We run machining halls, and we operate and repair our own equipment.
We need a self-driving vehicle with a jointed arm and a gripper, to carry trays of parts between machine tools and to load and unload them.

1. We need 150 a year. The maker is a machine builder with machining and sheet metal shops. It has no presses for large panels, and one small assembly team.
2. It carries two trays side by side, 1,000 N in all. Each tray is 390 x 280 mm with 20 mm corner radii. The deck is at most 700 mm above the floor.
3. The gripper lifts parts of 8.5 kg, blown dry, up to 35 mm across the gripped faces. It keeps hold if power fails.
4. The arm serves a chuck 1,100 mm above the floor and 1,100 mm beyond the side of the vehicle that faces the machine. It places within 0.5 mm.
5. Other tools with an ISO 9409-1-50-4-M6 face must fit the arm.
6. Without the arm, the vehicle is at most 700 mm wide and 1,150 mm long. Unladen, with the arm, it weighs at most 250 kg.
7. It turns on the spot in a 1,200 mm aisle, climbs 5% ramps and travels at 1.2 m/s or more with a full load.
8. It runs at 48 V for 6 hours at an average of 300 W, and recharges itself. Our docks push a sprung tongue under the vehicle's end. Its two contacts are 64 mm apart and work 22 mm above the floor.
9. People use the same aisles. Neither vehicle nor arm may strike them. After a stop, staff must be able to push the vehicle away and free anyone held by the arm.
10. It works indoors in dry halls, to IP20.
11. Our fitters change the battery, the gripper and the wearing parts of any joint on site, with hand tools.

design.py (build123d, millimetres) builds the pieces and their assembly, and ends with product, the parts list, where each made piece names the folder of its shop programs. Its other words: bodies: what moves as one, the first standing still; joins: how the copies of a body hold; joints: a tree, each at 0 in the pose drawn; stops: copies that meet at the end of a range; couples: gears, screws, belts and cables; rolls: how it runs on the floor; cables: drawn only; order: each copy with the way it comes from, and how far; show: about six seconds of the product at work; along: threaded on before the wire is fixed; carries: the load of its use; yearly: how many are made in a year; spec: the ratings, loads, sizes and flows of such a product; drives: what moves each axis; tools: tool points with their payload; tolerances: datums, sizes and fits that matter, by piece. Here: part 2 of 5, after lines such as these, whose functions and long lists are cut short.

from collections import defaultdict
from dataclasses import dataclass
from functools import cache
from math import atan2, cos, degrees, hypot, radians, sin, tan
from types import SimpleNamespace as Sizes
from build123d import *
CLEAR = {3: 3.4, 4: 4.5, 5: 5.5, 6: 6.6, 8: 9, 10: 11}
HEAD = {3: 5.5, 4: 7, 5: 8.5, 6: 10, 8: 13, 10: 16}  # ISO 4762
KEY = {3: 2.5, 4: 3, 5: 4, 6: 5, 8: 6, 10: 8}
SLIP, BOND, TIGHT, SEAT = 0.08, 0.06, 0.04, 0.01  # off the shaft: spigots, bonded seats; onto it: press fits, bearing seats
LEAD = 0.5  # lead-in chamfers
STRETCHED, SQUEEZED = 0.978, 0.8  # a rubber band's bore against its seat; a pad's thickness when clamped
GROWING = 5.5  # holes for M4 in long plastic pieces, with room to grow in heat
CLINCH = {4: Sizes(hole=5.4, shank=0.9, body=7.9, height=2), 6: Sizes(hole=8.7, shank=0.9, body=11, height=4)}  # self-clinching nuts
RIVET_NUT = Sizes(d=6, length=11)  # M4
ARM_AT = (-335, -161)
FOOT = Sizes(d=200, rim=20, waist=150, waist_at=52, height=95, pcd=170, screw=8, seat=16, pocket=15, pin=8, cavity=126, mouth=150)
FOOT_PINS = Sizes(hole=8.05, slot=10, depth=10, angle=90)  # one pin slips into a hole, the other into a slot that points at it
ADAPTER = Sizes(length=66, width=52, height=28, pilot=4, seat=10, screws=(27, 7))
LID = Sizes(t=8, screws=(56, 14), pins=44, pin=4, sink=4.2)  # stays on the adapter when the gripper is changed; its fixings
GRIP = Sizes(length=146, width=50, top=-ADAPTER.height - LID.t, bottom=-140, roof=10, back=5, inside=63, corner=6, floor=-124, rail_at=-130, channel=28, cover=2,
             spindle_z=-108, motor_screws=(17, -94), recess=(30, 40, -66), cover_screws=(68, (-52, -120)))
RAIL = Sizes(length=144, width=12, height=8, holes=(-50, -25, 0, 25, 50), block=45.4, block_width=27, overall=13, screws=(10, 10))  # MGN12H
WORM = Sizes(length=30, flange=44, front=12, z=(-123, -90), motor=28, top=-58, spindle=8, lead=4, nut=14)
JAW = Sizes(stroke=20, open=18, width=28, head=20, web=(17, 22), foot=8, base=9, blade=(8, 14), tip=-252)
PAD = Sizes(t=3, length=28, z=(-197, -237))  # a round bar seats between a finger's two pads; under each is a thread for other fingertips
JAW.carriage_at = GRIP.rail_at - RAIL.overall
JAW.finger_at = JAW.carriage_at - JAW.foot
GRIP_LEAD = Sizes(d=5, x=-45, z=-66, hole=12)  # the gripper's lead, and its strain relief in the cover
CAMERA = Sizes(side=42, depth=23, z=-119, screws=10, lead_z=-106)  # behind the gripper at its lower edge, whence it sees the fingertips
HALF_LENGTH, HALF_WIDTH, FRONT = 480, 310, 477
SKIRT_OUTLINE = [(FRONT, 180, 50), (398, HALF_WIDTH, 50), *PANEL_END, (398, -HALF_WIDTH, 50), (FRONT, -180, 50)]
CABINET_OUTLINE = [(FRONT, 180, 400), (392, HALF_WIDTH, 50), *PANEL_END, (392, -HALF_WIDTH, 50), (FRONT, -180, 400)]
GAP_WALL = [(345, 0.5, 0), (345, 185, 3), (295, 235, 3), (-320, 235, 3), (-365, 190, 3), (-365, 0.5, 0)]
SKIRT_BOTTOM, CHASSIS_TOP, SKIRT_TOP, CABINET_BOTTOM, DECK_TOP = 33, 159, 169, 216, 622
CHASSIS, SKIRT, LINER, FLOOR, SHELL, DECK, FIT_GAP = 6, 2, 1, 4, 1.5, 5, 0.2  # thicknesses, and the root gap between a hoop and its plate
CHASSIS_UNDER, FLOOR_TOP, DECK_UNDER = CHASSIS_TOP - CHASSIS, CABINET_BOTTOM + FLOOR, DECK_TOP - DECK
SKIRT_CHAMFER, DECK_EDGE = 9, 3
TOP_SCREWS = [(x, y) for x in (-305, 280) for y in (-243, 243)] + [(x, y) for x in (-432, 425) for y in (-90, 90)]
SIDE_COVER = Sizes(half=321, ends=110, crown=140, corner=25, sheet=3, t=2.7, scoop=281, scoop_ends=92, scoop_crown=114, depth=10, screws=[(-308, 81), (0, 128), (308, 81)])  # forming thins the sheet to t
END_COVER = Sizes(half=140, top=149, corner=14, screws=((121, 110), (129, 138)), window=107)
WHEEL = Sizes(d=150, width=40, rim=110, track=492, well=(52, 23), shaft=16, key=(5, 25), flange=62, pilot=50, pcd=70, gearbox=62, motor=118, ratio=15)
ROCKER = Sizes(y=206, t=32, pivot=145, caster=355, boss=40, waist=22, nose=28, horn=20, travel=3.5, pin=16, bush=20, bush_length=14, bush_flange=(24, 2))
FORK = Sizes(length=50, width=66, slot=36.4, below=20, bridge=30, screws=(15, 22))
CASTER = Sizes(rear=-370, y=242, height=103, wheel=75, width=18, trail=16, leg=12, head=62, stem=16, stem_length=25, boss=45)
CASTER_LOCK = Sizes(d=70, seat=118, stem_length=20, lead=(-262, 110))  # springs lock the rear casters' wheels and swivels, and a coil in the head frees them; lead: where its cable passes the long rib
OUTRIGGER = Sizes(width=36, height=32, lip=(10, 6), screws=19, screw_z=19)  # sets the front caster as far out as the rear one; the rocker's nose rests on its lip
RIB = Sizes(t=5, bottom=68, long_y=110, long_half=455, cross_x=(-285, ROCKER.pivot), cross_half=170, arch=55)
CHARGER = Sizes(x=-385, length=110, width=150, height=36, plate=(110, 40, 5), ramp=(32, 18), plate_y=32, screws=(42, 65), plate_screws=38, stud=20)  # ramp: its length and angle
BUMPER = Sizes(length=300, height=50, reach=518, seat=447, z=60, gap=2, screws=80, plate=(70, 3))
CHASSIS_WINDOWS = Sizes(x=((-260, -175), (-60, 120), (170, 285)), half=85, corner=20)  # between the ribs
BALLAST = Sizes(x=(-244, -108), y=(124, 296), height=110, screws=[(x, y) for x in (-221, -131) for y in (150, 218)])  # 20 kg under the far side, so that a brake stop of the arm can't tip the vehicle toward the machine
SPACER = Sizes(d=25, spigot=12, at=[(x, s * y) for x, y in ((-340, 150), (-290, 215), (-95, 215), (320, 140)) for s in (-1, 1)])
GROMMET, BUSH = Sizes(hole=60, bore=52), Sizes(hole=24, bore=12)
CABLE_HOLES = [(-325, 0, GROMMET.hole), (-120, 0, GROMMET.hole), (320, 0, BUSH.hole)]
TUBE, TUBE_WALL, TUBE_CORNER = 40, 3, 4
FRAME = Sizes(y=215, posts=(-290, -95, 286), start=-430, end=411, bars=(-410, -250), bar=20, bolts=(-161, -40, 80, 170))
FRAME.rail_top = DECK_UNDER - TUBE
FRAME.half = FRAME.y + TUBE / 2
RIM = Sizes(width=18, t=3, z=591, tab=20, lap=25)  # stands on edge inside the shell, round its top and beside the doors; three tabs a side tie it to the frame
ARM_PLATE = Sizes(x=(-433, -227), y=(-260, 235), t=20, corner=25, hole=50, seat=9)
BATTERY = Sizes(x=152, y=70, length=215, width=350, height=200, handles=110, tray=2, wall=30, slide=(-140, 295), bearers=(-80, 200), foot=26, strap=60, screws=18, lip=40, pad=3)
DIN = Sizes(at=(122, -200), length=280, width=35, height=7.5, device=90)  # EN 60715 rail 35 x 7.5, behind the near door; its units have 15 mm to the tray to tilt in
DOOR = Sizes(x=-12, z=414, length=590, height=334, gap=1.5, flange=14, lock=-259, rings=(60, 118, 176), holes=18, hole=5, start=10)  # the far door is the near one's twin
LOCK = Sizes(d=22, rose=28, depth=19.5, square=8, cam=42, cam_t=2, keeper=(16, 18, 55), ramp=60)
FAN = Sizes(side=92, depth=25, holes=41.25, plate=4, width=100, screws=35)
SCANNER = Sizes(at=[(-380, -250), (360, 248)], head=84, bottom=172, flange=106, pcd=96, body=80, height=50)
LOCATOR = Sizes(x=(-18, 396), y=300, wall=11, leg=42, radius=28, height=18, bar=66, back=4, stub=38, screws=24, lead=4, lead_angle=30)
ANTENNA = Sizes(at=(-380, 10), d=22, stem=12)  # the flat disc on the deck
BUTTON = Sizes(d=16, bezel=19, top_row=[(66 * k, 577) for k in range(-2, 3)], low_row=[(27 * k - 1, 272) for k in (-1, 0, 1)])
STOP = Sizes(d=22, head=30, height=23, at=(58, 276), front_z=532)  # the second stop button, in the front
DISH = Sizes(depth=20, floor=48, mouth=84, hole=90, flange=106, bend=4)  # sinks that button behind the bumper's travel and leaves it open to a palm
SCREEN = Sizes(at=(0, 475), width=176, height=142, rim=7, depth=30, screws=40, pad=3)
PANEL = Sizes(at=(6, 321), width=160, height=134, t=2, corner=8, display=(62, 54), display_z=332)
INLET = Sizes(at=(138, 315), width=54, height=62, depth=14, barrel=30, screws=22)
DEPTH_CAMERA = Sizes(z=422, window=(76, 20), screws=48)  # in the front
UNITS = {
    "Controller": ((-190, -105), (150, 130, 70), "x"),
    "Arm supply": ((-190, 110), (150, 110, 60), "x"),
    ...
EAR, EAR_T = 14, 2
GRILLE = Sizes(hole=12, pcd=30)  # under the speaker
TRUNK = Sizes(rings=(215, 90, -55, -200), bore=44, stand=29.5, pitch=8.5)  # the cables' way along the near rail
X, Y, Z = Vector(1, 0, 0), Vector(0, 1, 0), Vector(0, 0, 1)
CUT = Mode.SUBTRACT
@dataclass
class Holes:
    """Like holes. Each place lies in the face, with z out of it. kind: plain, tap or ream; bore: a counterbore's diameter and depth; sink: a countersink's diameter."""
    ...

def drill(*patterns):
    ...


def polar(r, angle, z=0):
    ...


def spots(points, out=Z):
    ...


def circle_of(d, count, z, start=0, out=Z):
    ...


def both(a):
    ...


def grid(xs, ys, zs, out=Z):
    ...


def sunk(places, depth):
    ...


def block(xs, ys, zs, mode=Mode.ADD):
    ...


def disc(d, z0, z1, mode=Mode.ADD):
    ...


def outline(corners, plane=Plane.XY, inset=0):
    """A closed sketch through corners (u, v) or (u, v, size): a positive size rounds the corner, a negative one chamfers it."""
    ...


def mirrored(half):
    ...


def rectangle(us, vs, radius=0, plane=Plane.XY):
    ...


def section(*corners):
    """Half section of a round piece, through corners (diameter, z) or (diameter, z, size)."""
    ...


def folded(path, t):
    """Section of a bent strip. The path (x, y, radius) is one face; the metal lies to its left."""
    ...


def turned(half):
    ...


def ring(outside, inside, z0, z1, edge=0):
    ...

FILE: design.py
def lid_holes():
    top = -ADAPTER.height
    return Sizes(adapter=Holes(grid(both(ADAPTER.screws[0]), both(ADAPTER.screws[1]), [GRIP.top], -Z), CLEAR[4], LID.t, sink=9.4),
                 body=Holes(grid(both(LID.screws[0]), both(LID.screws[1]), [top]), CLEAR[4], LID.t, bore=(7.5, LID.sink)), pins=Holes(grid(both(LID.pins), [0], [top]), LID.pin + 0.05, LID.t, "ream"))


def make_gripper_lid():
    with BuildPart() as piece:
        plate(rectangle(both(GRIP.length / 2), both(GRIP.width / 2), 1), GRIP.top, -ADAPTER.height)
        drill(*vars(lid_holes()).values())
    return piece.part


GRIP_OPEN = GRIP.width / 2 - GRIP.cover  # the face that the cover lies on
GRIP_OUTLINE = [(-GRIP.length / 2, GRIP.bottom, 4), (GRIP.length / 2, GRIP.bottom, 4), (GRIP.length / 2, GRIP.top), (-GRIP.length / 2, GRIP.top)]


def gripper_body_holes():
    g, (motor_x, motor_z) = GRIP, GRIP.motor_screws
    return Sizes(lid=Holes(grid(both(LID.screws[0]), both(LID.screws[1]), [g.top]), 4, g.roof, "tap"), pins=Holes(grid(both(LID.pins), [0], [g.top]), LID.pin, 6, "ream", True),
                 rail=Holes(grid(RAIL.holes, [0], [g.rail_at], -Z), 3, g.floor - g.rail_at, "tap"),
                 motor=Holes(grid(both(motor_x), [-g.width / 2], [motor_z], -Y), CLEAR[4], g.back, sink=8.96),
                 cover=Holes(grid(both(g.cover_screws[0]), [GRIP_OPEN], g.cover_screws[1], Y), 3, 7, "tap", True),
                 ends=Holes([Plane((s * g.length / 2, 0, g.spindle_z), z_dir=X * s).location for s in (-1, 1)], 5, g.length / 2 - g.inside))


def make_gripper_body():
    g, side = GRIP, Plane.XZ.offset(-GRIP_OPEN)
    with BuildPart() as piece:
        extrude(outline(GRIP_OUTLINE, side), GRIP_OPEN + g.width / 2)
        extrude(rectangle(both(g.inside), (g.floor, g.top - g.roof), g.corner, side), GRIP_OPEN + g.width / 2 - g.back, mode=CUT)
        block(both(g.length), (-g.channel / 2, g.width), (g.bottom - 1, g.rail_at), CUT)
        block(both(g.inside), (RAIL.block_width / 2 - 0.5, g.width), (g.rail_at - 1, g.floor + g.corner), CUT)
        width, height, z = g.recess
        for s in (-1, 1):
            extrude(rectangle(both(width / 2), (z - height / 2, z + height / 2), 4, Plane.YZ.offset(s * g.length / 2)), 1.5, both=True, mode=CUT)
        drill(*vars(gripper_body_holes()).values())
    return piece.part


def make_gripper_cover():
    g = GRIP
    with BuildPart() as piece:
        extrude(outline(GRIP_OUTLINE), g.cover)
        drill(Holes(grid(both(g.cover_screws[0]), g.cover_screws[1], [g.cover]), CLEAR[3], g.cover), Holes(grid(both(CAMERA.screws), [CAMERA.z - 8], [g.cover]), CLEAR[3], g.cover),
              Holes(on([(0, CAMERA.lead_z), (GRIP_LEAD.x, GRIP_LEAD.z)], g.cover), GRIP_LEAD.hole, g.cover))
    return piece.part


def make_strain_relief():
    """It pinches the lead as it is pressed into its hole. Drawn without its barbs."""
    g = GRIP_LEAD
    return turned(section((g.d, -7), (g.hole + TIGHT, -7, -1), (g.hole + TIGHT, 0), (g.hole + 3, 0), (g.hole + 3, 4, 1), (g.d, 4, 1)))


def carriage_screws(x, z):
    return grid([x + dx for dx in both(RAIL.screws[0])], both(RAIL.screws[1]), [z], -Z)


def jaw_holes():
    return Sizes(nut=Holes(spots([(JAW.width / 2, 0, GRIP.spindle_z)], X), WORM.nut, JAW.width, "ream"), foot=Holes(carriage_screws(0, JAW.finger_at), CLEAR[3], JAW.foot))


def make_jaw():
    """Carries a spindle nut, and reaches round the guide; the finger's four screws clamp its foot to the carriage."""
    (near, far), z, h, toe = JAW.web, GRIP.spindle_z, JAW.head / 2, -RAIL.block_width / 2
    with BuildPart() as piece:
        extrude(outline([(-h, z - h, 3), (near, z - h, 3.5), (near, JAW.carriage_at, 3.5), (toe, JAW.carriage_at), (toe, JAW.finger_at), (far, JAW.finger_at, 3),
                         (far, z + h, 3), (-h, z + h, 3)], Plane.YZ), JAW.width / 2, both=True)
        drill(*vars(jaw_holes()).values())
    return piece.part


JAW_X = WORM.length / 2 + JAW.width / 2  # middle of jaw and carriage, shut


def finger_holes():
    return Sizes(carriage=Holes(carriage_screws(JAW_X, JAW.finger_at - JAW.base), CLEAR[3], JAW.base), tips=Holes(grid([PAD.t + JAW.blade[0]], [0], PAD.z, X), 4, JAW.blade[0], "tap"))


def make_finger():
    under, (thick, wide) = JAW.finger_at - JAW.base, JAW.blade
    with BuildPart() as piece:
        block((PAD.t, JAW_X + JAW.width / 2), both(RAIL.block_width / 2), (under, JAW.finger_at))
        back = PAD.t + thick
        extrude(outline([(PAD.t, JAW.tip), (back, JAW.tip), (back, under, 6), (back + 8, under), (back + 8, under + 1), (PAD.t, under + 1)], Plane.XZ), wide / 2, both=True)
        drill(*vars(finger_holes()).values())
    return piece.part


def make_finger_pad():
    with BuildPart() as piece:
        plate(rectangle(both(JAW.blade[1] / 2), both(PAD.length / 2), 2), 0, PAD.t)
        drill(Holes(spots([(0, 0, PAD.t)]), CLEAR[4], PAD.t))
    return piece.part


RAIL_HOLES = Holes(grid(RAIL.holes, [0], [GRIP.rail_at - RAIL.height], -Z), 3.5, RAIL.height, bore=(6, 4.5))
CARRIAGE_HOLES = Holes(carriage_screws(0, JAW.carriage_at), 3, 3.8, "tap")
WORM_HOLES = Holes(grid(both(GRIP.motor_screws[0]), [GRIP.back - GRIP.width / 2], [GRIP.motor_screws[1]], -Y), 4, 8, "tap")
CAMERA_HOLES = Holes(grid(both(CAMERA.screws), [GRIP.width / 2], [CAMERA.z - 8], -Y), 3, 5, "tap")


def make_guide_rail():
    with BuildPart() as piece:
        block(both(RAIL.length / 2), both(RAIL.width / 2), (GRIP.rail_at - RAIL.height, GRIP.rail_at))
        for s in (-1, 1):
            block(both(RAIL.length), (s * (RAIL.width / 2 - 1), s * RAIL.width), (GRIP.rail_at - 6.5, GRIP.rail_at - 4.5), CUT)
        drill(RAIL_HOLES)
    return piece.part


def make_guide_carriage():
    with BuildPart() as piece:
        block(both(RAIL.block / 2), both(RAIL.block_width / 2), (JAW.carriage_at, GRIP.rail_at - 3))
        block(both(RAIL.block), both(RAIL.width / 2 + 0.05), (GRIP.rail_at - RAIL.height - 0.05, GRIP.rail_at), CUT)
        for s in (-1, 1):
            block(both(RAIL.block / 2), (s * (RAIL.width / 2 - 0.95), s * (RAIL.width / 2 + 1)), (GRIP.rail_at - 6.45, GRIP.rail_at - 4.55))
        drill(CARRIAGE_HOLES)
    return piece.part


def make_gripper_motor():
    back, z = GRIP.back - GRIP.width / 2, GRIP.spindle_z
    with BuildPart() as piece:
        block(both(WORM.length / 2), (back, WORM.front), WORM.z)
        block(both(WORM.flange / 2), (back, back + 8), WORM.z)
        with Locations((0, -4, 0)):
            disc(WORM.motor, z, WORM.top)
        with Locations(Plane.YZ.location * Pos(0, z, 0)):
            disc(WORM.spindle + 0.1, -WORM.length, WORM.length, CUT)
            disc(22.1, -4.05, 4.05, CUT)
        drill(WORM_HOLES)
    return piece.part


def make_gripper_spindle():
    with BuildPart() as piece:
        disc(WORM.spindle, 0.5 - GRIP.inside, GRIP.inside - 0.5)
        disc(22, -4, 4)
    return piece.part


def make_spindle_nut():
    return ring(WORM.nut + TIGHT, WORM.spindle + 0.1, -JAW.width / 2, JAW.width / 2, 0.3)


def make_wrist_camera():
    c, y = CAMERA, GRIP.width / 2
    with BuildPart() as piece:
        extrude(rectangle(both(c.side / 2), (c.z - c.side / 2, c.z + c.side / 2), 4, Plane.XZ.offset(-y)), -c.depth)
        drill(CAMERA_HOLES, Holes(grid(both(9), [y + c.depth / 2], [c.z - c.side / 2], -Z), 10, 1.5))
    return piece.part


# ================================================================ vehicle: chassis and skirt
def plate(sketch, z0, z1):
    return extrude(Pos(0, 0, z0) * sketch, z1 - z0, dir=Z)


def hoop(corners, t, z0, z1):
    plate(outline(corners), z0, z1)
    extrude(outline(corners, Plane.XY.offset(z0), t), z1 - z0, dir=Z, mode=CUT)


def cable_holes(z, t):
    return [Holes(spots([(x, y, z)]), d, t) for x, y, d in CABLE_HOLES]


FORK_SCREWS = [(ROCKER.pivot + x, s * ROCKER.y + y) for s in (-1, 1) for x in both(FORK.screws[0]) for y in both(FORK.screws[1])]
REAR_CASTERS = [(CASTER.rear, y) for y in both(CASTER.y)]


def on(points, z, out=Z):
    return spots([(x, y, z) for x, y in points], out)


CHASSIS_PLATE_HOLES = Holes(on(TOP_SCREWS, CHASSIS_TOP), 4, CHASSIS, "tap")


def make_chassis_plate():
    long, wide = WHEEL.well
    with BuildPart() as piece:
        plate(outline(SKIRT_OUTLINE, inset=SKIRT + FIT_GAP), CHASSIS_UNDER, CHASSIS_TOP)
        for y in both(WHEEL.track / 2):
            extrude(rectangle(both(long), (y - wide, y + wide), 8, Plane.XY.offset(CHASSIS_UNDER)), CHASSIS, mode=CUT)
        for xs in CHASSIS_WINDOWS.x:
            extrude(rectangle(xs, both(CHASSIS_WINDOWS.half), CHASSIS_WINDOWS.corner, Plane.XY.offset(CHASSIS_UNDER)), CHASSIS, mode=CUT)
        drill(CHASSIS_PLATE_HOLES, *cable_holes(CHASSIS_TOP, CHASSIS), Holes(on(SPACER.at, CHASSIS_TOP), CLEAR[10] + 1, CHASSIS),
              Holes(on(REAR_CASTERS, CHASSIS_TOP), SPACER.spigot + 0.4, CHASSIS), Holes(on(FORK_SCREWS, CHASSIS_TOP), CLEAR[6], CHASSIS),
              Holes(on(BALLAST.screws, CHASSIS_TOP), CLEAR[10], CHASSIS))
    return piece.part


BALLAST_HOLES = Holes(on(BALLAST.screws, CHASSIS_UNDER), 10, 17, "tap", True)


def make_ballast():
    with BuildPart() as piece:
        plate(rectangle(BALLAST.x, BALLAST.y), CHASSIS_UNDER - BALLAST.height, CHASSIS_UNDER)
        drill(BALLAST_HOLES)
    return piece.part


RIB_MID, RIB_FRONT = (RIB.bottom + CHASSIS_UNDER) / 2, BUMPER.seat - BUMPER.plate[1]


def make_long_rib():
    """Flat: x along the vehicle, y up. The arch clears the wheel motors."""
    r, top = RIB, CHASSIS_UNDER
    with BuildPart() as piece:
        plate(outline([(-r.long_half, r.bottom), (-r.arch, r.bottom), (-r.arch, 124, 25), (r.arch, 124, 25), (r.arch, r.bottom), (RIB_FRONT, r.bottom), (RIB_FRONT, top), (-r.long_half, top)]), 0, r.t)
        drill(Holes(on([CASTER_LOCK.lead], r.t), BUSH.hole, r.t))
        for x in r.cross_x:
            block((x - r.t / 2 - 0.15, x + r.t / 2 + 0.15), (0, RIB_MID), (0, r.t), CUT)
    return piece.part


def make_cross_rib():
    r, top = RIB, CHASSIS_UNDER
    with BuildPart() as piece:
        plate(outline([(-r.cross_half + 40, r.bottom), (r.cross_half - 40, r.bottom), (r.cross_half, top - 25), (r.cross_half, top), (-r.cross_half, top), (-r.cross_half, top - 25)]), 0, r.t)
        for y in both(r.long_y):
            block((y - r.t / 2 - 0.15, y + r.t / 2 + 0.15), (RIB_MID - 0.5, top), (0, r.t), CUT)
    return piece.part


def make_bumper_plate():
    """Flat: x across the vehicle, y up from the bumper's middle."""
    b, (high, t) = BUMPER, BUMPER.plate
    with BuildPart() as piece:
        plate(rectangle(both(b.length / 2), (-b.height / 2, high - b.height / 2), 4), -t, 0)
        drill(Holes(grid(both(b.screws), [0], [0]), CLEAR[5], t), Holes(spots([(0, 0, 0)]), BUSH.bore, t))
    return piece.part


SPACER_HEIGHT, BOSS_HEIGHT = CABINET_BOTTOM - CHASSIS_TOP, CHASSIS_UNDER - CASTER_LOCK.seat
SPACER_HOLE = Holes(spots([(0, 0, SPACER_HEIGHT)]), 10, 19, "tap", True)
BOSS_HOLE = Holes(spots([(0, 0, BOSS_HEIGHT)]), CASTER.stem, CASTER_LOCK.stem_length + 3, "tap", True)


def post_section(d, height):
    """A round post that a spigot places in its plate for welding."""
    return section((0, -3), (SPACER.spigot, -3, -LEAD), (SPACER.spigot, 0), (d, 0, -LEAD), (d, height, -LEAD), (0, height))


def make_caster_boss():
    with BuildPart() as piece:
        revolve(post_section(CASTER.boss, BOSS_HEIGHT), Axis.Z)
        drill(BOSS_HOLE)
    return piece.part


def make_spacer_post():
    with BuildPart() as piece:
        revolve(post_section(SPACER.d, SPACER_HEIGHT), Axis.Z)
        drill(SPACER_HOLE)
    return piece.part


def side_cover_screws(side, y):
    return spots([(x, side * y, z) for x, z in SIDE_COVER.screws], Y * side)


def end_cover_screws(x):
    return spots([(x, y, z) for half, z in END_COVER.screws for y in both(half)], -X)


def skirt_holes():
    return Holes(side_cover_screws(-1, HALF_WIDTH) + side_cover_screws(1, HALF_WIDTH) + end_cover_screws(-HALF_LENGTH), CLINCH[4].hole, SKIRT)


def arch(half, bottom, ends, crown, corner=0):
    """Straight sides and foot under one flat arc."""
    with BuildSketch() as sketch:
        with BuildLine():
            Polyline((-half, ends), (-half, bottom), (half, bottom), (half, ends))
            ThreePointArc((half, ends), (0, crown), (-half, ends))
        make_face()
        if corner:
            fillet(sketch.vertices().group_by(Axis.Y)[-1], corner)
    return sketch.sketch


def make_skirt():
    c, e = SIDE_COVER, END_COVER
    with BuildPart() as piece:
        hoop(SKIRT_OUTLINE, SKIRT, SKIRT_BOTTOM, CHASSIS_TOP)
        extrude(Plane.XZ * arch(c.scoop + 6, 0, c.scoop_ends + 5, c.scoop_crown + 5), HALF_WIDTH + 1, both=True, mode=CUT)
        extrude(rectangle(both(e.window), (SKIRT_BOTTOM + 20, e.top - 15), 8, Plane.YZ.offset(-HALF_LENGTH)), SKIRT, mode=CUT)
        extrude(rectangle(both(BUMPER.length / 2 + BUMPER.gap), (0, BUMPER.z + BUMPER.height / 2 + BUMPER.gap), 3, Plane.YZ.offset(FRONT)), -SKIRT, mode=CUT)
        drill(skirt_holes())
    return piece.part


# Half of the skirt top's opening, with bays for the fork's screws and the wheel
TOP_OPENING = [(370, 180, 10), (320, 231, 10), (180, 231, 8), (180, 250, 8), (50, 250, 8), (50, 270, 8), (-50, 270, 8), (-50, 231, 8), (-330, 231, 10), (-385, 180, 10)]
SKIRT_TOP_HOLES = Holes(on(TOP_SCREWS, SKIRT_TOP - LINER), GROWING, SKIRT_TOP - LINER - CHASSIS_TOP)


def make_skirt_top():
    with BuildPart() as piece:
        plate(outline(SKIRT_OUTLINE), CHASSIS_TOP, SKIRT_TOP - LINER)
        chamfer(piece.faces().sort_by(Axis.Z)[-1].edges(), SKIRT_CHAMFER - 1)
        extrude(outline(mirrored(TOP_OPENING), Plane.XY.offset(CHASSIS_TOP)), SKIRT_TOP - CHASSIS_TOP, mode=CUT)
        drill(SKIRT_TOP_HOLES)
    return piece.part


def make_gap_liner():
    """The matt dark floor of the scanner gap."""
    half = [(x + 2 * (1 if x > 0 else -1), y + 2, 10) for x, y, _ in GAP_WALL[1:-1]]
    with BuildPart() as piece:
        plate(outline(SKIRT_OUTLINE, inset=SKIRT_CHAMFER + 3), SKIRT_TOP - LINER, SKIRT_TOP)
        extrude(outline(mirrored(half), Plane.XY.offset(SKIRT_TOP)), -LINER, mode=CUT)
        drill(Holes(on(TOP_SCREWS, SKIRT_TOP), GROWING, LINER))
    return piece.part


def scoop(grow, z0, z1, below=0):
    """The side cover's recess, which narrows at 45 degrees from z0 to z1."""
    c = SIDE_COVER
    with BuildPart() as body:
        for z, size in ((z0, grow), (z1, grow - abs(z1 - z0))):
            add(Pos(0, 0, z) * arch(c.scoop + size, SKIRT_BOTTOM - 30 - below - size, c.scoop_ends + size, c.scoop_crown + size))
        loft(ruled=True)
    return body.part


SIDE_COVER_HOLES = Holes(on(SIDE_COVER.screws, SIDE_COVER.t), GROWING, SIDE_COVER.t)


def make_side_cover():
    """Flat: x along the vehicle, y up; z runs inward from the show face."""
    c = SIDE_COVER
    with BuildPart() as piece:
        plate(arch(c.half, SKIRT_BOTTOM, c.ends, c.crown, c.corner), 0, c.t)
        add(scoop(c.t * tan(radians(22.5)), c.t, c.t + c.depth))
        fillet(piece.faces().sort_by(Axis.Z)[-1].edges(), c.t)
        add(scoop(0, 0, c.depth), mode=CUT)
        split(bisect_by=Plane.XZ.offset(-SKIRT_BOTTOM), keep=Keep.BOTTOM)
        drill(SIDE_COVER_HOLES)
    return piece.part


def make_end_cover():
    e = END_COVER
    with BuildPart() as piece:
        plate(outline([(-e.half, SKIRT_BOTTOM, 2), (e.half, SKIRT_BOTTOM, 2), (e.half, e.top, e.corner), (-e.half, e.top, e.corner)]), 0, SHELL)
        drill(Holes(on([(y, z) for half, z in e.screws for y in both(half)], SHELL), CLEAR[4], SHELL))
    return piece.part


CHARGER_HOLES = Sizes(block=grid(both(CHARGER.screws[0]), both(CHARGER.screws[1]), [0]), plates=grid(both(CHARGER.plate_screws), both(CHARGER.plate_y), [0]), leads=grid([0], both(CHARGER.plate_y), [0]))
BRIDGE_HOLES = Holes(sunk(CHARGER_HOLES.block, -RIB.t), 5, RIB.t, "tap")


def make_charge_bridge():
    with BuildPart() as piece:
        plate(rectangle(both(CHARGER.length / 2), both(RIB.long_y + 10), 5), 0, RIB.t)
        drill(BRIDGE_HOLES, Holes(sunk(CHARGER_HOLES.leads, -RIB.t), BUSH.hole, RIB.t))
    return piece.part


def grommet(g):
    """Drawn without its inner lip."""
    return turned(section((g.bore, -CHASSIS - 1, 1), (g.hole + 0.2, -CHASSIS - 1, -LEAD), (g.hole + 0.2, 0), (g.hole + 5, 0), (g.hole + 5, 2.5, 1), (g.bore, 2.5, 1)))


def make_cable_bush():
    return grommet(BUSH)


def make_cable_grommet():
    return grommet(GROMMET)


def make_cable_insert():
    """Closes a grommet round its cables. Drawn without the slits that let them in."""
    with BuildPart() as piece:
        disc(GROMMET.bore + 0.2, -5.5, 1.5)
        drill(Holes(on([(0, y) for y in both(11)], 1.5), 11, 7), Holes(on([(-14, y) for y in both(6)], 1.5), 5, 7))
    return piece.part


def make_cable_ring():
    """Its foot lies at z = 0, and the cables run along x."""
    with BuildPart() as piece:
        plate(rectangle(both(14), both(14), 3), 0, 3)
        block(both(2.5), both(5), (3, TRUNK.stand - TRUNK.bore / 2 - 0.5))
        add(Pos(0, 0, TRUNK.stand) * Rot(0, 90, 0) * ring(TRUNK.bore + 3, TRUNK.bore, -2.5, 2.5))
    return piece.part


def make_contact_stud():
    return turned(section((0, -CHARGER.plate[2]), (5, -CHARGER.plate[2], -LEAD), (5, 0), (9, 0), (9, CHARGER.stud), (0, CHARGER.stud)))


def insulator_holes():
    h, under = CHARGER.height, lambda places: [p * Rot(180, 0, 0) for p in places]
    return [Holes(under(CHARGER_HOLES.block), CLEAR[5], h, bore=(10, 6)), Holes(under(CHARGER_HOLES.plates), 5, 13, "tap", True), Holes(under(CHARGER_HOLES.leads), BUSH.hole + 1, h)]


def make_charge_insulator():
    with BuildPart() as piece:
        plate(rectangle(both(CHARGER.length / 2), both(CHARGER.width / 2), 6), 0, CHARGER.height)
        drill(*insulator_holes())
    return piece.part


def charging_plate_holes():
    t = CHARGER.plate[2]
    return [Holes(grid(both(CHARGER.plate_screws), [0], [0], -Y), CLEAR[5], t, sink=11.6), Holes(spots([(0, 0, 0)], -Y), 5, t, "tap")]


PLATE_HALF, RAMP = CHARGER.plate[0] / 2, polar(*CHARGER.ramp)
PLATE_PATH = [(-PLATE_HALF - 2 - RAMP.X, RAMP.Y, 0), (-PLATE_HALF - 2, 0, 10), (PLATE_HALF, 0, 0)]


def make_charging_plate():
    """x along the vehicle, y up. The dock's contact passes under the skirt and rides down the ramp."""
    _, width, t = CHARGER.plate
    with BuildPart() as piece:
        plate(folded(PLATE_PATH, t), -width / 2, width / 2)
        drill(*charging_plate_holes())
    return piece.part


# ================================================================ vehicle: running gear
AXLE_Z = WHEEL.d / 2
CASTER_SEAT = CASTER.height - AXLE_Z
NOSE_UNDER = CASTER_SEAT + OUTRIGGER.lip[1]


def rocker_stop(x):
    """The height at which the rocker's top meets the chassis at the end of its travel."""
    return (CHASSIS_UNDER - AXLE_Z - abs(x - ROCKER.pivot) * sin(radians(ROCKER.travel))) / cos(radians(ROCKER.travel))


def rocker_holes():
    r, top = ROCKER, ROCKER.t / 2
    return Sizes(pilot=Holes(spots([(0, 0, top)]), WHEEL.pilot, r.t), gearbox=Holes(circle_of(WHEEL.pcd, 4, top, 45), CLEAR[5], r.t),
                 pivot=Holes(spots([(r.pivot, 0, top)]), r.bush, r.t, "ream"), outrigger=Holes(grid([r.caster + x for x in both(OUTRIGGER.screws)], [CASTER_SEAT + OUTRIGGER.screw_z], [top]), CLEAR[8], r.t))


def make_rocker():
    """Flat: x along the vehicle from the axle, y up. Its nose and its horn are the stops."""
    r, b = ROCKER, ROCKER.boss
    top = lambda x: (x, rocker_stop(x), 3)
    with BuildPart() as piece:
        plate(outline([(-b, 4 - b, 15), (b, 4 - b, 15), (2 * b, -r.waist, 30), (r.pivot + b, -r.waist, 30), (r.caster - 70, NOSE_UNDER, 30), (r.caster + r.nose, NOSE_UNDER, 3),
                       top(r.caster + r.nose), top(r.caster - r.nose), (r.caster - 80, 64, 30), (r.pivot + b, r.waist, 30), (2 * b, r.waist, 30), (b, b, 15), (r.horn - b, b, 10), top(r.horn - b), top(-b)]), -r.t / 2, r.t / 2)
        drill(*vars(rocker_holes()).values())
    return piece.part


def outrigger_holes():
    o = OUTRIGGER
    return Sizes(stem=Holes(spots([(0, CASTER.y - ROCKER.y - ROCKER.t / 2, 0)], -Z), CASTER.stem, o.height, "tap"), screws=Holes(grid(both(o.screws), [0], [o.screw_z], -Y), 8, 20, "tap", True))


def make_caster_outrigger():
    """y outward from the rocker's side, z up from the caster's seat."""
    o, (deep, thick) = OUTRIGGER, OUTRIGGER.lip
    with BuildPart() as piece:
        extrude(outline([(-deep, 0), (o.width, 0), (o.width, o.height), (0, o.height), (0, thick), (-deep, thick)], Plane.YZ), ROCKER.nose, both=True)
        drill(*vars(outrigger_holes()).values())
    return piece.part


def pivot_fork_holes():
    top = CHASSIS_UNDER - AXLE_Z
    return Sizes(pin=Holes(spots([(0, FORK.width / 2, 0)], Y), ROCKER.pin, FORK.width, "ream"), screws=Holes(grid(both(FORK.screws[0]), both(FORK.screws[1]), [top]), 6, 12, "tap", True))


def make_pivot_fork():
    f, top = FORK, CHASSIS_UNDER - AXLE_Z
    w, s = f.width / 2, f.slot / 2
    with BuildPart() as piece:
        extrude(outline([(-w, -f.below, 2), (-s, -f.below, -1), (-s, top - f.bridge, 11), (s, top - f.bridge, 11), (s, -f.below, -1), (w, -f.below, 2), (w, top), (-w, top)], Plane.YZ), f.length / 2, both=True)
        drill(*vars(pivot_fork_holes()).values())
    return piece.part


CLIP = Sizes(groove=12, outside=23, t=1.3, width=1.4, at=FORK.width / 2 + 0.2)  # DIN 6799 12


def pivot_pin_section():
    d, end = ROCKER.pin - 0.04, CLIP.at + 4
    return section((0, -end), (d, -end, -LEAD), (d, end, -LEAD), (0, end))


def make_pivot_pin():
    with BuildPart() as piece:
        revolve(pivot_pin_section(), Axis.Z)
        for s in (-1, 1):
            add(ring(ROCKER.pin + 1, CLIP.groove, s * CLIP.at, s * (CLIP.at + CLIP.width)), mode=CUT)
    return piece.part


def make_pivot_clip():
    with BuildPart() as piece:
        add(ring(CLIP.outside, CLIP.groove, 0, CLIP.t))
        block((0, CLIP.outside), both(5.1), (0, CLIP.t), CUT)
    return piece.part


def make_pivot_bush():
    r, (wide, thick) = ROCKER, ROCKER.bush_flange
    return turned(section((r.pin + 0.02, -r.bush_length), (r.bush + TIGHT, -r.bush_length, -LEAD), (r.bush + TIGHT, 0), (wide, 0), (wide, thick), (r.pin + 0.02, thick, -0.3)))


GEARBOX_HOLES = Holes(circle_of(WHEEL.pcd, 4, 0, 45), 5, 10, "tap")
HUB_AT = WHEEL.track / 2 - WHEEL.width / 2 - (ROCKER.y - ROCKER.t / 2)  # from the gearbox's face to the wheel
SHAFT_END = HUB_AT + WHEEL.width - 9


def make_wheel_motor():
    w = WHEEL
    with BuildPart() as piece:
        plate(rectangle(both(w.flange / 2), both(w.flange / 2), 5), -14, 0)
        disc(w.flange - 2, -w.gearbox, -14)
        plate(rectangle(both(30), both(30), 6), -w.gearbox - w.motor, -w.gearbox)
        disc(w.pilot - SLIP / 2, 0, 6)
        block(both(38), both(8), (-w.gearbox - w.motor + 4, -w.gearbox - w.motor + 20))
        disc(20.1, -30, 6, CUT)
        disc(30.1, -20.05, -9.95, CUT)
        drill(GEARBOX_HOLES)
    return piece.part


def wheel_key(mode=Mode.ADD):
    wide, long = WHEEL.key
    block(both(wide / 2), (WHEEL.shaft / 2 - 3, WHEEL.shaft / 2 + 2), (HUB_AT + 3, HUB_AT + 3 + long), mode)


def make_wheel_shaft():
    with BuildPart() as piece:
        revolve(section((0, -29.9), (20, -29.9), (20, -20), (30, -20), (30, -10), (20, -10), (20, HUB_AT), (WHEEL.shaft - 0.03, HUB_AT), (WHEEL.shaft - 0.03, SHAFT_END, -LEAD), (0, SHAFT_END)), Axis.Z)
        wheel_key(CUT)
        drill(Holes(spots([(0, 0, SHAFT_END)]), 6, 16, "tap"))
    return piece.part


def make_wheel_key():
    with BuildPart() as piece:
        wheel_key()
    return piece.part


def make_drive_wheel():
    a, b, d, rim = HUB_AT, HUB_AT + WHEEL.width, WHEEL.d, WHEEL.rim
    with BuildPart() as piece:
        revolve(section((WHEEL.shaft, a, -LEAD), (40, a), (44, a + 14, 3), (rim - 6, a + 14, 3), (rim, a), (d, a, 6), (d, b, 6), (rim, b), (rim - 6, b - 14, 3), (44, b - 14, 3), (40, SHAFT_END + 0.5), (WHEEL.shaft, SHAFT_END + 0.5)), Axis.Z)
        block(both(WHEEL.key[0] / 2), (0, WHEEL.shaft / 2 + 2.3), (a, b), CUT)
    return piece.part


def make_wheel_washer():
    return ring(24, 6.6, 0, 2)


def caster_stem(head, seat, length):
    c, top = CASTER, CASTER.height
    with BuildPart() as piece:
        revolve(section((0, seat), (c.stem, seat), (c.stem, seat + length, -1), (0, seat + length)), Axis.Z)
        add(hex_key(24, seat, 6))
        disc(head, top - 12, seat - 6)
        disc(20, top - 19, top - 12)
        disc(34, top - 22, top - 19)
    return piece.part


def make_caster_stem():
    return caster_stem(CASTER.head, CASTER.height, CASTER.stem_length)


def make_locking_caster_stem():
    return caster_stem(CASTER_LOCK.d, CASTER_LOCK.seat, CASTER_LOCK.stem_length)


def make_caster_fork():
    c, top = CASTER, CASTER.height - 12.05
    with BuildPart() as piece:
        disc(c.head, top - 13, top)
        extrude(outline([(-28, top - 12), (24, top - 12), (-c.trail + 12, c.wheel / 2 - 13, 8), (-c.trail - 14, c.wheel / 2 - 13, 8)], Plane.XZ), c.leg / 2, both=True)
        disc(20.1, top - 7, top, CUT)
        disc(34.1, top - 10, top - 6.9, CUT)
        drill(Holes(spots([(-c.trail, c.leg / 2, c.wheel / 2)], Y), 12.1, c.leg))
    return piece.part


def make_caster_wheels():
    c = CASTER
    with BuildPart() as piece:
        disc(12, -c.leg, c.leg)
        for s in (-1, 1):
            a, b = s * (c.leg / 2 + 0.1), s * (c.leg / 2 + c.width)
            revolve(section((0, a), (24, a), (26, a + s), (c.wheel, a + s, 4), (c.wheel, b, 5), (54, b), (50, b - 6 * s), (0, b - 6 * s)), Axis.Z)
    return piece.part


# ================================================================ vehicle: cabinet
def unit_places(name):
    (x, y), _, _ = UNITS[name]
    return [Pos(x, s * y, FLOOR_TOP) for s in ((-1, 1) if name == "Wheel drive" else (1,))]


def unit_ears(name):
    _, (length, width, _), axis = UNITS[name]
    return [(x, 0) for x in both(length / 2 + EAR / 2 + 1)] if axis == "x" else [(0, y) for y in both(width / 2 + EAR / 2 + 1)]


DIN_AT = Pos(*DIN.at, FLOOR_TOP) * Rot(0, 0, -90)
DIN_SCREWS = [(0, y) for y in both(DIN.length / 2 - 4.5)]


def floor_holes():
    ears = [at * p for name in UNITS for at in unit_places(name) for p in on(unit_ears(name), 0)]
    scanners = [Pos(*at) * p for at in SCANNER.at for p in circle_of(SCANNER.pcd, 3, FLOOR_TOP, 45 if at[0] < 0 else 225)]
    return Holes(ears + scanners + [DIN_AT * p for p in on(DIN_SCREWS, 0)], 4, FLOOR, "tap")


def make_cabinet_floor():
    with BuildPart() as piece:
        plate(outline(CABINET_OUTLINE, inset=SHELL + FIT_GAP), CABINET_BOTTOM, FLOOR_TOP)
        drill(floor_holes(), *cable_holes(FLOOR_TOP, FLOOR), Holes(on(SPACER.at, FLOOR_TOP), SPACER.spigot + 0.4, FLOOR), Holes(on(SCANNER.at, FLOOR_TOP), SCANNER.head + 1, FLOOR))
        drill(Holes([unit_places("Speaker")[0] * p for p in spots([(0, 0, 0)]) + circle_of(GRILLE.pcd, 6, 0)], GRILLE.hole, FLOOR))
    return piece.part


GAP_WALL_HEIGHT = CABINET_BOTTOM - SKIRT_TOP - 1


def make_gap_wall():
    with BuildPart() as piece:
        plate(folded(GAP_WALL, SHELL), 0, GAP_WALL_HEIGHT)
    return piece.part


def tube(length, *holes):
    """Square tube along z, about its middle."""
    with BuildPart() as piece:
        with BuildSketch():
            RectangleRounded(TUBE, TUBE, TUBE_CORNER)
            RectangleRounded(TUBE - 2 * TUBE_WALL, TUBE - 2 * TUBE_WALL, TUBE_CORNER - TUBE_WALL, mode=CUT)
        extrude(amount=length / 2, both=True)
        drill(*holes)
    return piece.part

POST_LENGTH, RAIL_LENGTH, CROSS_LENGTH = FRAME.rail_top - TUBE - FLOOR_TOP, FRAME.end - FRAME.start, 2 * FRAME.y - TUBE
RAIL_MID = (FRAME.start + FRAME.end) / 2
POST_VENT = Holes(spots([(0, TUBE / 2, 0)], Y), 5, TUBE_WALL + 1)
FAN_PLATE_HOLES = Holes(grid([0], [TUBE / 2], [DOOR.x - RAIL_MID + x for x in both(FAN.screws)], Y), RIVET_NUT.d, TUBE_WALL + 1)
BEARER_HOLES = Holes(grid([0], [TUBE / 2], both(LOCATOR.screws), Y), RIVET_NUT.d, TUBE_WALL + 1)
ARM_BAR_HOLES = Holes(grid([0], FRAME.bolts, [FRAME.bar]), 10, FRAME.bar, "tap")


def make_frame_post():
    return tube(POST_LENGTH, POST_VENT)


def make_frame_rail():
    return tube(RAIL_LENGTH, FAN_PLATE_HOLES)


def make_cross_tube():
    return tube(CROSS_LENGTH, POST_VENT)


def make_deck_bearer():
    return tube(2 * FRAME.half, BEARER_HOLES)


def make_battery_bearer():
    return tube(BATTERY.length)


def make_arm_bar():
    with BuildPart() as piece:
        block(both(TUBE / 2), both(FRAME.half), (0, FRAME.bar))
        drill(ARM_BAR_HOLES)
    return piece.part


def on_panel(points, x=-HALF_LENGTH):
    return spots([(x, y, z) for y, z in points], -X)


def window(at, width, height, x, t, radius=2):
    extrude(rectangle((at[0] - width / 2, at[0] + width / 2), (at[1] - height / 2, at[1] + height / 2), radius, Plane.YZ.offset(x)), t, mode=CUT)


def panel_openings(x, t):
    drill(Holes(on_panel(BUTTON.low_row, x), BUTTON.d + 0.2, t), Holes(on_panel([STOP.at], x), STOP.d + 0.3, t))
    window((PANEL.at[0], PANEL.display_z), PANEL.display[0] - 5, PANEL.display[1] - 5, x, t)


INLET_SCREWS = [(INLET.at[0], INLET.at[1] + z) for z in both(INLET.screws)]


def make_cabinet_shell():
    d, c = DOOR, DEPTH_CAMERA
    with BuildPart() as piece:
        hoop(CABINET_OUTLINE, SHELL, CABINET_BOTTOM, DECK_UNDER)
        extrude(rectangle((d.x - d.length / 2, d.x + d.length / 2), (d.z - d.height / 2, d.z + d.height / 2), 1, Plane.XZ), HALF_WIDTH + 1, both=True, mode=CUT)
        panel_openings(-HALF_LENGTH, SHELL)
        window(SCREEN.at, SCREEN.width - 2 * SCREEN.rim + 1, SCREEN.height - 2 * SCREEN.rim + 1, -HALF_LENGTH, SHELL)
        window((0, c.z), *c.window, FRONT, -SHELL, 6)
        drill(Holes(on_panel(BUTTON.top_row), BUTTON.d + 0.2, SHELL), Holes(on_panel([INLET.at]), INLET.barrel + 1, SHELL), Holes(on_panel(INLET_SCREWS), CLEAR[4], SHELL),
              Holes(spots([(FRONT, 0, STOP.front_z)], X), DISH.hole, SHELL), Holes(grid([FRONT], both(c.screws), [c.z], X), CLEAR[4], SHELL))
    return piece.part


DISH_PATH = [(DISH.flange / 2, DISH.depth - SHELL, 0), (DISH.mouth / 2, DISH.depth - SHELL, DISH.bend + SHELL), (DISH.floor / 2, 0, DISH.bend), ((STOP.d + 0.3) / 2, 0, 0)]


def make_stop_dish():
    with BuildPart() as piece:
        revolve(Plane.XZ * folded(DISH_PATH, SHELL), Axis.Z)
    return piece.part


def make_shell_rim():
    """One half; the other is the same piece turned over. Each tab lies against the rear face of a bar or bearer of the frame."""
    inset = SHELL + FIT_GAP
    with BuildPart() as piece:
        with BuildSketch() as opening:
            add(outline(CABINET_OUTLINE, inset=inset + RIM.width))
            for x in (FRAME.bars[0], *DECK_BEARERS):
                add(rectangle((x - TUBE / 2 - RIM.tab, x - TUBE / 2), (FRAME.half - RIM.lap, HALF_WIDTH), 2), mode=CUT)
        plate(outline(CABINET_OUTLINE, inset=inset), -RIM.t / 2, RIM.t / 2)
        extrude(opening.sketch, RIM.t, both=True, mode=CUT)
        split(bisect_by=Plane.XZ.offset(-FIT_GAP / 2), keep=Keep.BOTTOM)
    return piece.part


def make_door_jamb():
    """Flat: x toward the shell, y up from the floor, on which it stands with a foot of twice its width."""
    half, top = RIM.width / 2, RIM.z - FLOOR_TOP
    with BuildPart() as piece:
        plate(outline([(half, 0), (half, top), (-half, top), (-half, 6 * half, 20), (-3 * half, half, 3), (-3 * half, 0)]), -RIM.t / 2, RIM.t / 2)
    return piece.part


def make_control_panel():
    p, x = PANEL, -HALF_LENGTH - PANEL.t
    with BuildPart() as piece:
        extrude(rectangle((p.at[0] - p.width / 2, p.at[0] + p.width / 2), (p.at[1] - p.height / 2, p.at[1] + p.height / 2), p.corner, Plane.YZ.offset(x)), p.t)
        panel_openings(x, p.t)
    return piece.part


DOOR_HALF = DOOR.height / 2 - DOOR.gap
DOOR_PATH = [(-DOOR_HALF, DOOR.flange, 0), (-DOOR_HALF, 0, 2 * SHELL), (DOOR_HALF, 0, 2 * SHELL), (DOOR_HALF, DOOR.flange, 0)]


def make_door():
    """z along the vehicle, y inward from the show face."""
    d = DOOR
    vent = [(0, 0, 0)] + [(p.X, 0, p.Y) for size in d.rings for p in (polar(size / 2, 90 + d.start + 360 * k / d.holes) for k in range(d.holes))]
    with BuildPart() as piece:
        plate(folded(DOOR_PATH, SHELL), d.gap - d.length / 2, d.length / 2 - d.gap)
        drill(Holes(spots(vent, -Y), d.hole, SHELL), Holes(spots([(0, 0, d.lock)], -Y), LOCK.d + 0.3, SHELL))
    return piece.part


def make_door_keeper():
    """Its long face lies on the shell; the cam rides up either slanted end onto the short one."""
    wide, deep, high = LOCK.keeper
    run = deep / 2 * tan(radians(LOCK.ramp))
    with BuildPart() as piece:
        extrude(outline([(-deep / 2, run - high / 2), (deep / 2, -run - high / 2), (deep / 2, run + high / 2), (-deep / 2, high / 2 - run)], Plane.YZ), wide / 2, both=True)
    return piece.part


def make_lock_cam():
    with BuildPart() as piece:
        plate(outline([(-10, -9, 6), (LOCK.cam, -9, 6), (LOCK.cam, 9, 6), (-10, 9, 6)]), 0, LOCK.cam_t)
        block(both(LOCK.square / 2 + 0.1), both(LOCK.square / 2 + 0.1), (0, LOCK.cam_t), CUT)
    return piece.part


def arm_plate_holes():
    top, foot = DECK_UNDER, Pos(*ARM_AT)
    return Sizes(bolts=Holes(grid(FRAME.bars, FRAME.bolts, [top]), CLEAR[10], ARM_PLATE.t, bore=(17, ARM_PLATE.t - ARM_PLATE.seat)),
                 foot=Holes([foot * p for p in circle_of(FOOT.pcd, 4, top, 45)], FOOT.screw, ARM_PLATE.t, "tap"),
                 pins=Holes([foot * p for p in circle_of(FOOT.pcd, 2, top, FOOT_PINS.angle)], FOOT.pin, 12, "ream", True), antenna=Holes(on([ANTENNA.at], top), 22, ARM_PLATE.t))


def make_arm_plate():
    a = ARM_PLATE
    with BuildPart() as piece:
        plate(rectangle(a.x, a.y, a.corner), DECK_UNDER - a.t, DECK_UNDER)
        drill(*vars(arm_plate_holes()).values(), Holes(on([ARM_AT], DECK_UNDER), a.hole, a.t))
    return piece.part


CORNER_LOCATORS = [Pos(LOCATOR.x[i], s * LOCATOR.y, DECK_TOP) * Rot(0, 0, a) for i, s, a in ((0, -1, 0), (1, -1, 90), (1, 1, 180), (0, 1, 270))]
MIDDLE_LOCATORS = [Pos(LOCATOR.x[i], 0, DECK_TOP) * Rot(0, 0, a) for i, a in ((0, 0), (1, 180))]
CORNER_HOLES = Holes(spots([(LOCATOR.leg - 7, LOCATOR.wall / 2, 0), (LOCATOR.wall / 2, LOCATOR.leg - 7, 0)], -Z), 5, 12, "tap", True)
LEAD_HEIGHT = LOCATOR.lead / tan(radians(LOCATOR.lead_angle))
MIDDLE_SCREW_X = (LOCATOR.wall - LOCATOR.lead - LOCATOR.back) / 2
DECK_BEARERS = (LOCATOR.x[0] + MIDDLE_SCREW_X, LOCATOR.x[1] - MIDDLE_SCREW_X)
MIDDLE_HOLES = Holes(grid([MIDDLE_SCREW_X], both(LOCATOR.screws), [LOCATOR.height]), CLEAR[4], LOCATOR.height, bore=(7.5, 4.2))
# The corners of the trays' places in each locator: spans along x and y, and their radius
CORNER_BAYS = [((LOCATOR.wall, 70), (LOCATOR.wall, 70), LOCATOR.radius - LOCATOR.wall)]
MIDDLE_BAYS = [((LOCATOR.wall, 60), ys, 9) for ys in ((LOCATOR.wall / 2, 60), (-60, -LOCATOR.wall / 2))]


def lead_in(bays):
    """Slopes that guide a tray into its place."""
    for xs, ys, radius in bays:
        extrude(rectangle(xs, ys, radius, Plane.XY.offset(LOCATOR.height - LEAD_HEIGHT)), LEAD_HEIGHT + 1, taper=-LOCATOR.lead_angle, mode=CUT)


def deck_holes():
    lifted = lambda places, holes: on([tuple((at * p).position)[:2] for at in places for p in holes.places], DECK_TOP)
    plate_holes = arm_plate_holes()
    return [Holes(lifted(CORNER_LOCATORS, CORNER_HOLES) + lifted(MIDDLE_LOCATORS, MIDDLE_HOLES), CLEAR[5], DECK),
            Holes(sunk(plate_holes.foot.places + plate_holes.pins.places, -DECK), CLEAR[FOOT.screw], DECK), Holes(on([ANTENNA.at], DECK_TOP), ANTENNA.stem + 0.2, DECK)]


def make_deck():
    with BuildPart() as piece:
        plate(outline(CABINET_OUTLINE), DECK_UNDER, DECK_TOP)
        fillet(piece.faces().sort_by(Axis.Z)[-1].edges(), DECK_EDGE)
        drill(*deck_holes(), Holes(on([ARM_AT], DECK_TOP), ARM_PLATE.hole, DECK))
    return piece.part


def make_corner_locator():
    c = LOCATOR
    with BuildPart() as piece:
        plate(outline([(0, 0, c.radius), (c.leg, 0, 2), (c.leg, c.wall, 2), (c.wall, c.wall, c.radius - c.wall), (c.wall, c.leg, 2), (0, c.leg, 2)]), 0, c.height)
        lead_in(CORNER_BAYS)
        drill(CORNER_HOLES)
    return piece.part


def make_middle_locator():
    c, half = LOCATOR, [(LOCATOR.stub, LOCATOR.wall / 2, 2), (LOCATOR.wall, LOCATOR.wall / 2, 9), (LOCATOR.wall, LOCATOR.bar / 2, 2), (-LOCATOR.back, LOCATOR.bar / 2, 2)]
    with BuildPart() as piece:
        plate(outline(mirrored(half)), 0, c.height)
        lead_in(MIDDLE_BAYS)
        drill(MIDDLE_HOLES)
    return piece.part


TRAY_HALF, STRAP_HALF, STRAP_END = BATTERY.length / 2 + 1 + BATTERY.tray, BATTERY.width / 2 + 1, BATTERY.width / 2 + BATTERY.foot + 2
STRAP_SCREW = STRAP_END - BATTERY.foot / 2 + 1
STRAP_RISE = BATTERY.height + SQUEEZED * BATTERY.pad
TRAY_PATH = [(-TRAY_HALF, BATTERY.wall, 0), (-TRAY_HALF, 0, 4), (TRAY_HALF, 0, 4), (TRAY_HALF, BATTERY.wall, 0)]
STRAP_PATH = [(-STRAP_END, 0, 0), (-STRAP_HALF, 0, 4), (-STRAP_HALF, STRAP_RISE, 2), (BATTERY.lip - STRAP_HALF, STRAP_RISE, 0)]


TRAY_HOLES = Holes(grid(both(BATTERY.screws), [0], [BATTERY.y + z for z in both(STRAP_SCREW)], -Y), CLINCH[6].hole, BATTERY.tray)


def make_battery_tray():
    """A slide above the door's sill: z across the vehicle, y up."""
    with BuildPart() as piece:
        plate(folded(TRAY_PATH, BATTERY.tray), *BATTERY.slide)
        drill(TRAY_HOLES)
    return piece.part


def make_battery_strap():
    with BuildPart() as piece:
        plate(folded(STRAP_PATH, BATTERY.tray), -BATTERY.strap / 2, BATTERY.strap / 2)
        drill(Holes(grid([-STRAP_SCREW], [BATTERY.tray], both(BATTERY.screws), Y), CLEAR[6] + 1, BATTERY.tray))
    return piece.part


def make_battery_pad():
    with BuildPart() as piece:
        plate(rectangle((8 - STRAP_HALF, BATTERY.lip - STRAP_HALF), both(BATTERY.strap / 2), 2), 0, BATTERY.pad)
    return piece.part


FAN_RISE = FRAME.rail_top - TUBE / 2 - DOOR.z
FAN_HOLES = Holes(grid(both(FAN.holes), both(FAN.holes), [FAN.plate]), 4, FAN.plate, "tap")


def make_fan_plate():
    with BuildPart() as piece:
        plate(rectangle(both(FAN.width / 2), (-FAN.width / 2, FAN_RISE + 15), 6), 0, FAN.plate)
        drill(FAN_HOLES, Holes(spots([(0, 0, FAN.plate)]), FAN.side - 4, FAN.plate), Holes(grid(both(FAN.screws), [FAN_RISE], [FAN.plate]), CLEAR[4], FAN.plate))
    return piece.part


CLAMP_HALF, CLAMP_DEEP = SCREEN.width / 2 + 2, SCREEN.depth - SHELL + 2 - SQUEEZED * SCREEN.pad
CLAMP_PATH = [(-CLAMP_HALF, CLAMP_DEEP, 0), (-CLAMP_HALF, 0, 4), (CLAMP_HALF, 0, 4), (CLAMP_HALF, CLAMP_DEEP, 0)]


def make_screen_clamp():
    with BuildPart() as piece:
        plate(folded(CLAMP_PATH, 2), -20, 20)
        drill(Holes(grid(both(SCREEN.screws), [2], [0], Y), CLEAR[4], 2))
    return piece.part


def make_clamp_pad():
    with BuildPart() as piece:
        plate(rectangle(both(5), both(22), 2), 0, SCREEN.pad)
    return piece.part


# ================================================================ vehicle: bought units (panel parts face +z, with the panel's face at z = 0)
# Buttons, bumper, isolator and the socket with its flap are each one solid, without their travel
def hex_key(size, z, depth):
    with BuildPart() as key:
        with BuildSketch(Plane.XY.offset(z)):
            RegularPolygon(size / 2, 6, major_radius=False)
        extrude(amount=-depth)
    return key.part


def screw(standard, d, length):
    tip, head = min(0.12 * d, 0.6), HEAD[d]
    shank = [(0, -length), (d, -length, -tip)]
    corners, top, key = {
        "ISO4762": ([(d, 0), (head, 0), (head, d, -0.1 * d), (0, d)], d, (KEY[d], 0.55 * d)),
        "ISO7380": ([(d, 0), (1.9 * d, 0), (1.9 * d, 0.1 * d), (1.6 * d, 0.3 * d), (0.8 * d, 0.55 * d), (0, 0.55 * d)], 0.55 * d, (0.62 * d, 0.35 * d)),
        "ISO10642": ([(d, -0.62 * d), (2.24 * d, 0), (0, 0)], 0, (0.62 * d, 0.44 * d)),
    }[standard]
    with BuildPart() as piece:
        revolve(section(*shank, *corners), Axis.Z)
        add(hex_key(key[0], top, key[1]), mode=CUT)
    return piece.part


def dowel(d, length):
    tip = min(0.1 * d, 0.6)
    return turned(section((0, 0), (d, 0, -tip), (d, length, -tip), (0, length)))


def panel_nut(d, across):
    with BuildPart() as piece:
        add(hex_key(across, 4, 4))
        disc(d, 0, 4, CUT)
    return piece.part


def clinch_nut(d):
    c = CLINCH[d]
    return turned(section((d, -c.shank), (c.hole, -c.shank), (c.hole, 0), (c.body, 0), (c.body, c.height), (d, c.height)))


def make_rivet_nut():
    """Drawn without the bulge that its setting raises behind the wall."""
    n = RIVET_NUT
    return turned(section((4, -n.length), (n.d + TIGHT, -n.length, -0.3), (n.d + TIGHT, 0), (4.6, 0), (4.6, -4), (4, -4)))


def make_push_button():
    return turned(section((0, -30), (13, -30), (13, -14), (BUTTON.d, -14), (BUTTON.d, 0), (BUTTON.bezel, 0), (BUTTON.bezel, 2.5, -0.8), (14, 2.5), (14, 4, 1), (0, 4)))


def make_stop_button():
    s = STOP
    return turned(section((0, -42), (20, -42), (20, -14), (s.d, -14), (s.d, 0), (27, 0), (27, 4, -1), (20, 4), (20, 11), (s.head, 11, 1), (s.head, s.height, 5), (0, s.height)))


def bezelled(width, height, rim, depth, front, *holes):
    with BuildPart() as piece:
        plate(rectangle(both(width / 2), both(height / 2), 3), 0, front)
        plate(rectangle(both(width / 2 - rim), both(height / 2 - rim), 3), -depth, 0)
        block(both(width / 2 - rim), both(height / 2 - rim), (front - 0.4, front), CUT)
        drill(*holes)
    return piece.part


SCREEN_HOLES = Holes(grid(both(SCREEN.screws), [0], [-SCREEN.depth], -Z), 4, 8, "tap")
INLET_HOLES = Holes(grid([0], both(INLET.screws), [0], -Z), 4, 8, "tap")
DEPTH_CAMERA_HOLES = Holes(grid(both(DEPTH_CAMERA.screws), [0], [-SHELL]), 4, 8, "tap")
BUMPER_HOLES = Holes(grid(both(BUMPER.screws), [0], [0], -Z), 5, 9, "tap")


def make_touch_screen():
    return bezelled(SCREEN.width, SCREEN.height, SCREEN.rim, SCREEN.depth, 2.5, SCREEN_HOLES)


def make_battery_display():
    return bezelled(*PANEL.display, 3, 16, 1.5)


def make_charging_socket():
    i = INLET
    with BuildPart() as piece:
        plate(rectangle(both(i.width / 2), both(i.height / 2), 8), 0, i.depth)
        fillet(piece.faces().sort_by(Axis.Z)[-1].edges(), 4)
        disc(i.barrel, -30, 0)
        drill(INLET_HOLES)
    return piece.part


def make_obstacle_camera():
    wide, high = DEPTH_CAMERA.window
    with BuildPart() as piece:
        plate(rectangle(both(DEPTH_CAMERA.screws + 7), both(14), 8), -28, -SHELL)
        plate(rectangle(both(wide / 2 - 0.6), both(high / 2 - 0.6), 6), -SHELL, 0)
        drill(DEPTH_CAMERA_HOLES, Holes(grid((-26, 0, 26), [0], [0]), 10, 1))
    return piece.part


def make_bumper():
    b = BUMPER
    with BuildPart() as piece:
        ends = (b.reach**2 - b.length**2 / 4) ** 0.5
        extrude(Plane.XZ * arch(b.length / 2, 0, ends - b.seat, b.reach - b.seat, 8), b.height / 2, both=True)
        fillet(piece.edges().filter_by(Plane.XZ).filter_by(lambda e: e.center().Z > 1), 5)
        disc(BUSH.bore - 1, -b.plate[1] - 3, 0)  # the sleeve of its lead
        drill(BUMPER_HOLES)
    return piece.part


def make_antenna():
    return turned(section((0, -16), (ANTENNA.stem, -16), (ANTENNA.stem, 0), (ANTENNA.d, 0), (ANTENNA.d, 2, 1.5), (0, 2)))


def make_laser_scanner():
    s, low = SCANNER, SCANNER.bottom - FLOOR_TOP
    with BuildPart() as piece:
        revolve(section((0, low), (s.head, low, 2), (s.head, low + 8), (s.head - 12, low + 8), (s.head, -12), (s.head, 0), (s.flange, 0), (s.flange, 4), (s.body, 4), (s.body, s.height, 4), (0, s.height)), Axis.Z)
        drill(Holes(circle_of(s.pcd, 3, 4, 45), CLEAR[4], 4))
    return piece.part


def make_fan():
    """Rotor and frame as one solid, without guard and filter."""
    f = FAN
    with BuildPart() as piece:
        plate(rectangle(both(f.side / 2), both(f.side / 2), 5), 0, f.depth)
        disc(f.side - 4, 0, f.depth, CUT)
        disc(34, 0, f.depth)
        with PolarLocations(0, 7):
            with Locations(Pos(0, 30, f.depth / 2) * Rot(0, 35, 0)):
                Box(18, 29, 1.2)
        drill(Holes(sunk(FAN_HOLES.places, f.plate - f.depth), CLEAR[4], f.depth))
    return piece.part


def socket_x(name, k, count):
    """Sockets stand in a row on a unit's top, along its longer side."""
    length, width, height = UNITS[name][1]
    along = (k - (count - 1) / 2) * (max(length, width) - 14) / count
    return Vector(along, 0, height + 6) if length >= width else Vector(0, along, height + 6)


SOCKETS = {"Controller": 13, "Arm supply": 7, "Arm relay": 3, "Wheel drive": 5, "Router": 2, "Speaker": 1, "Braking resistor": 1}
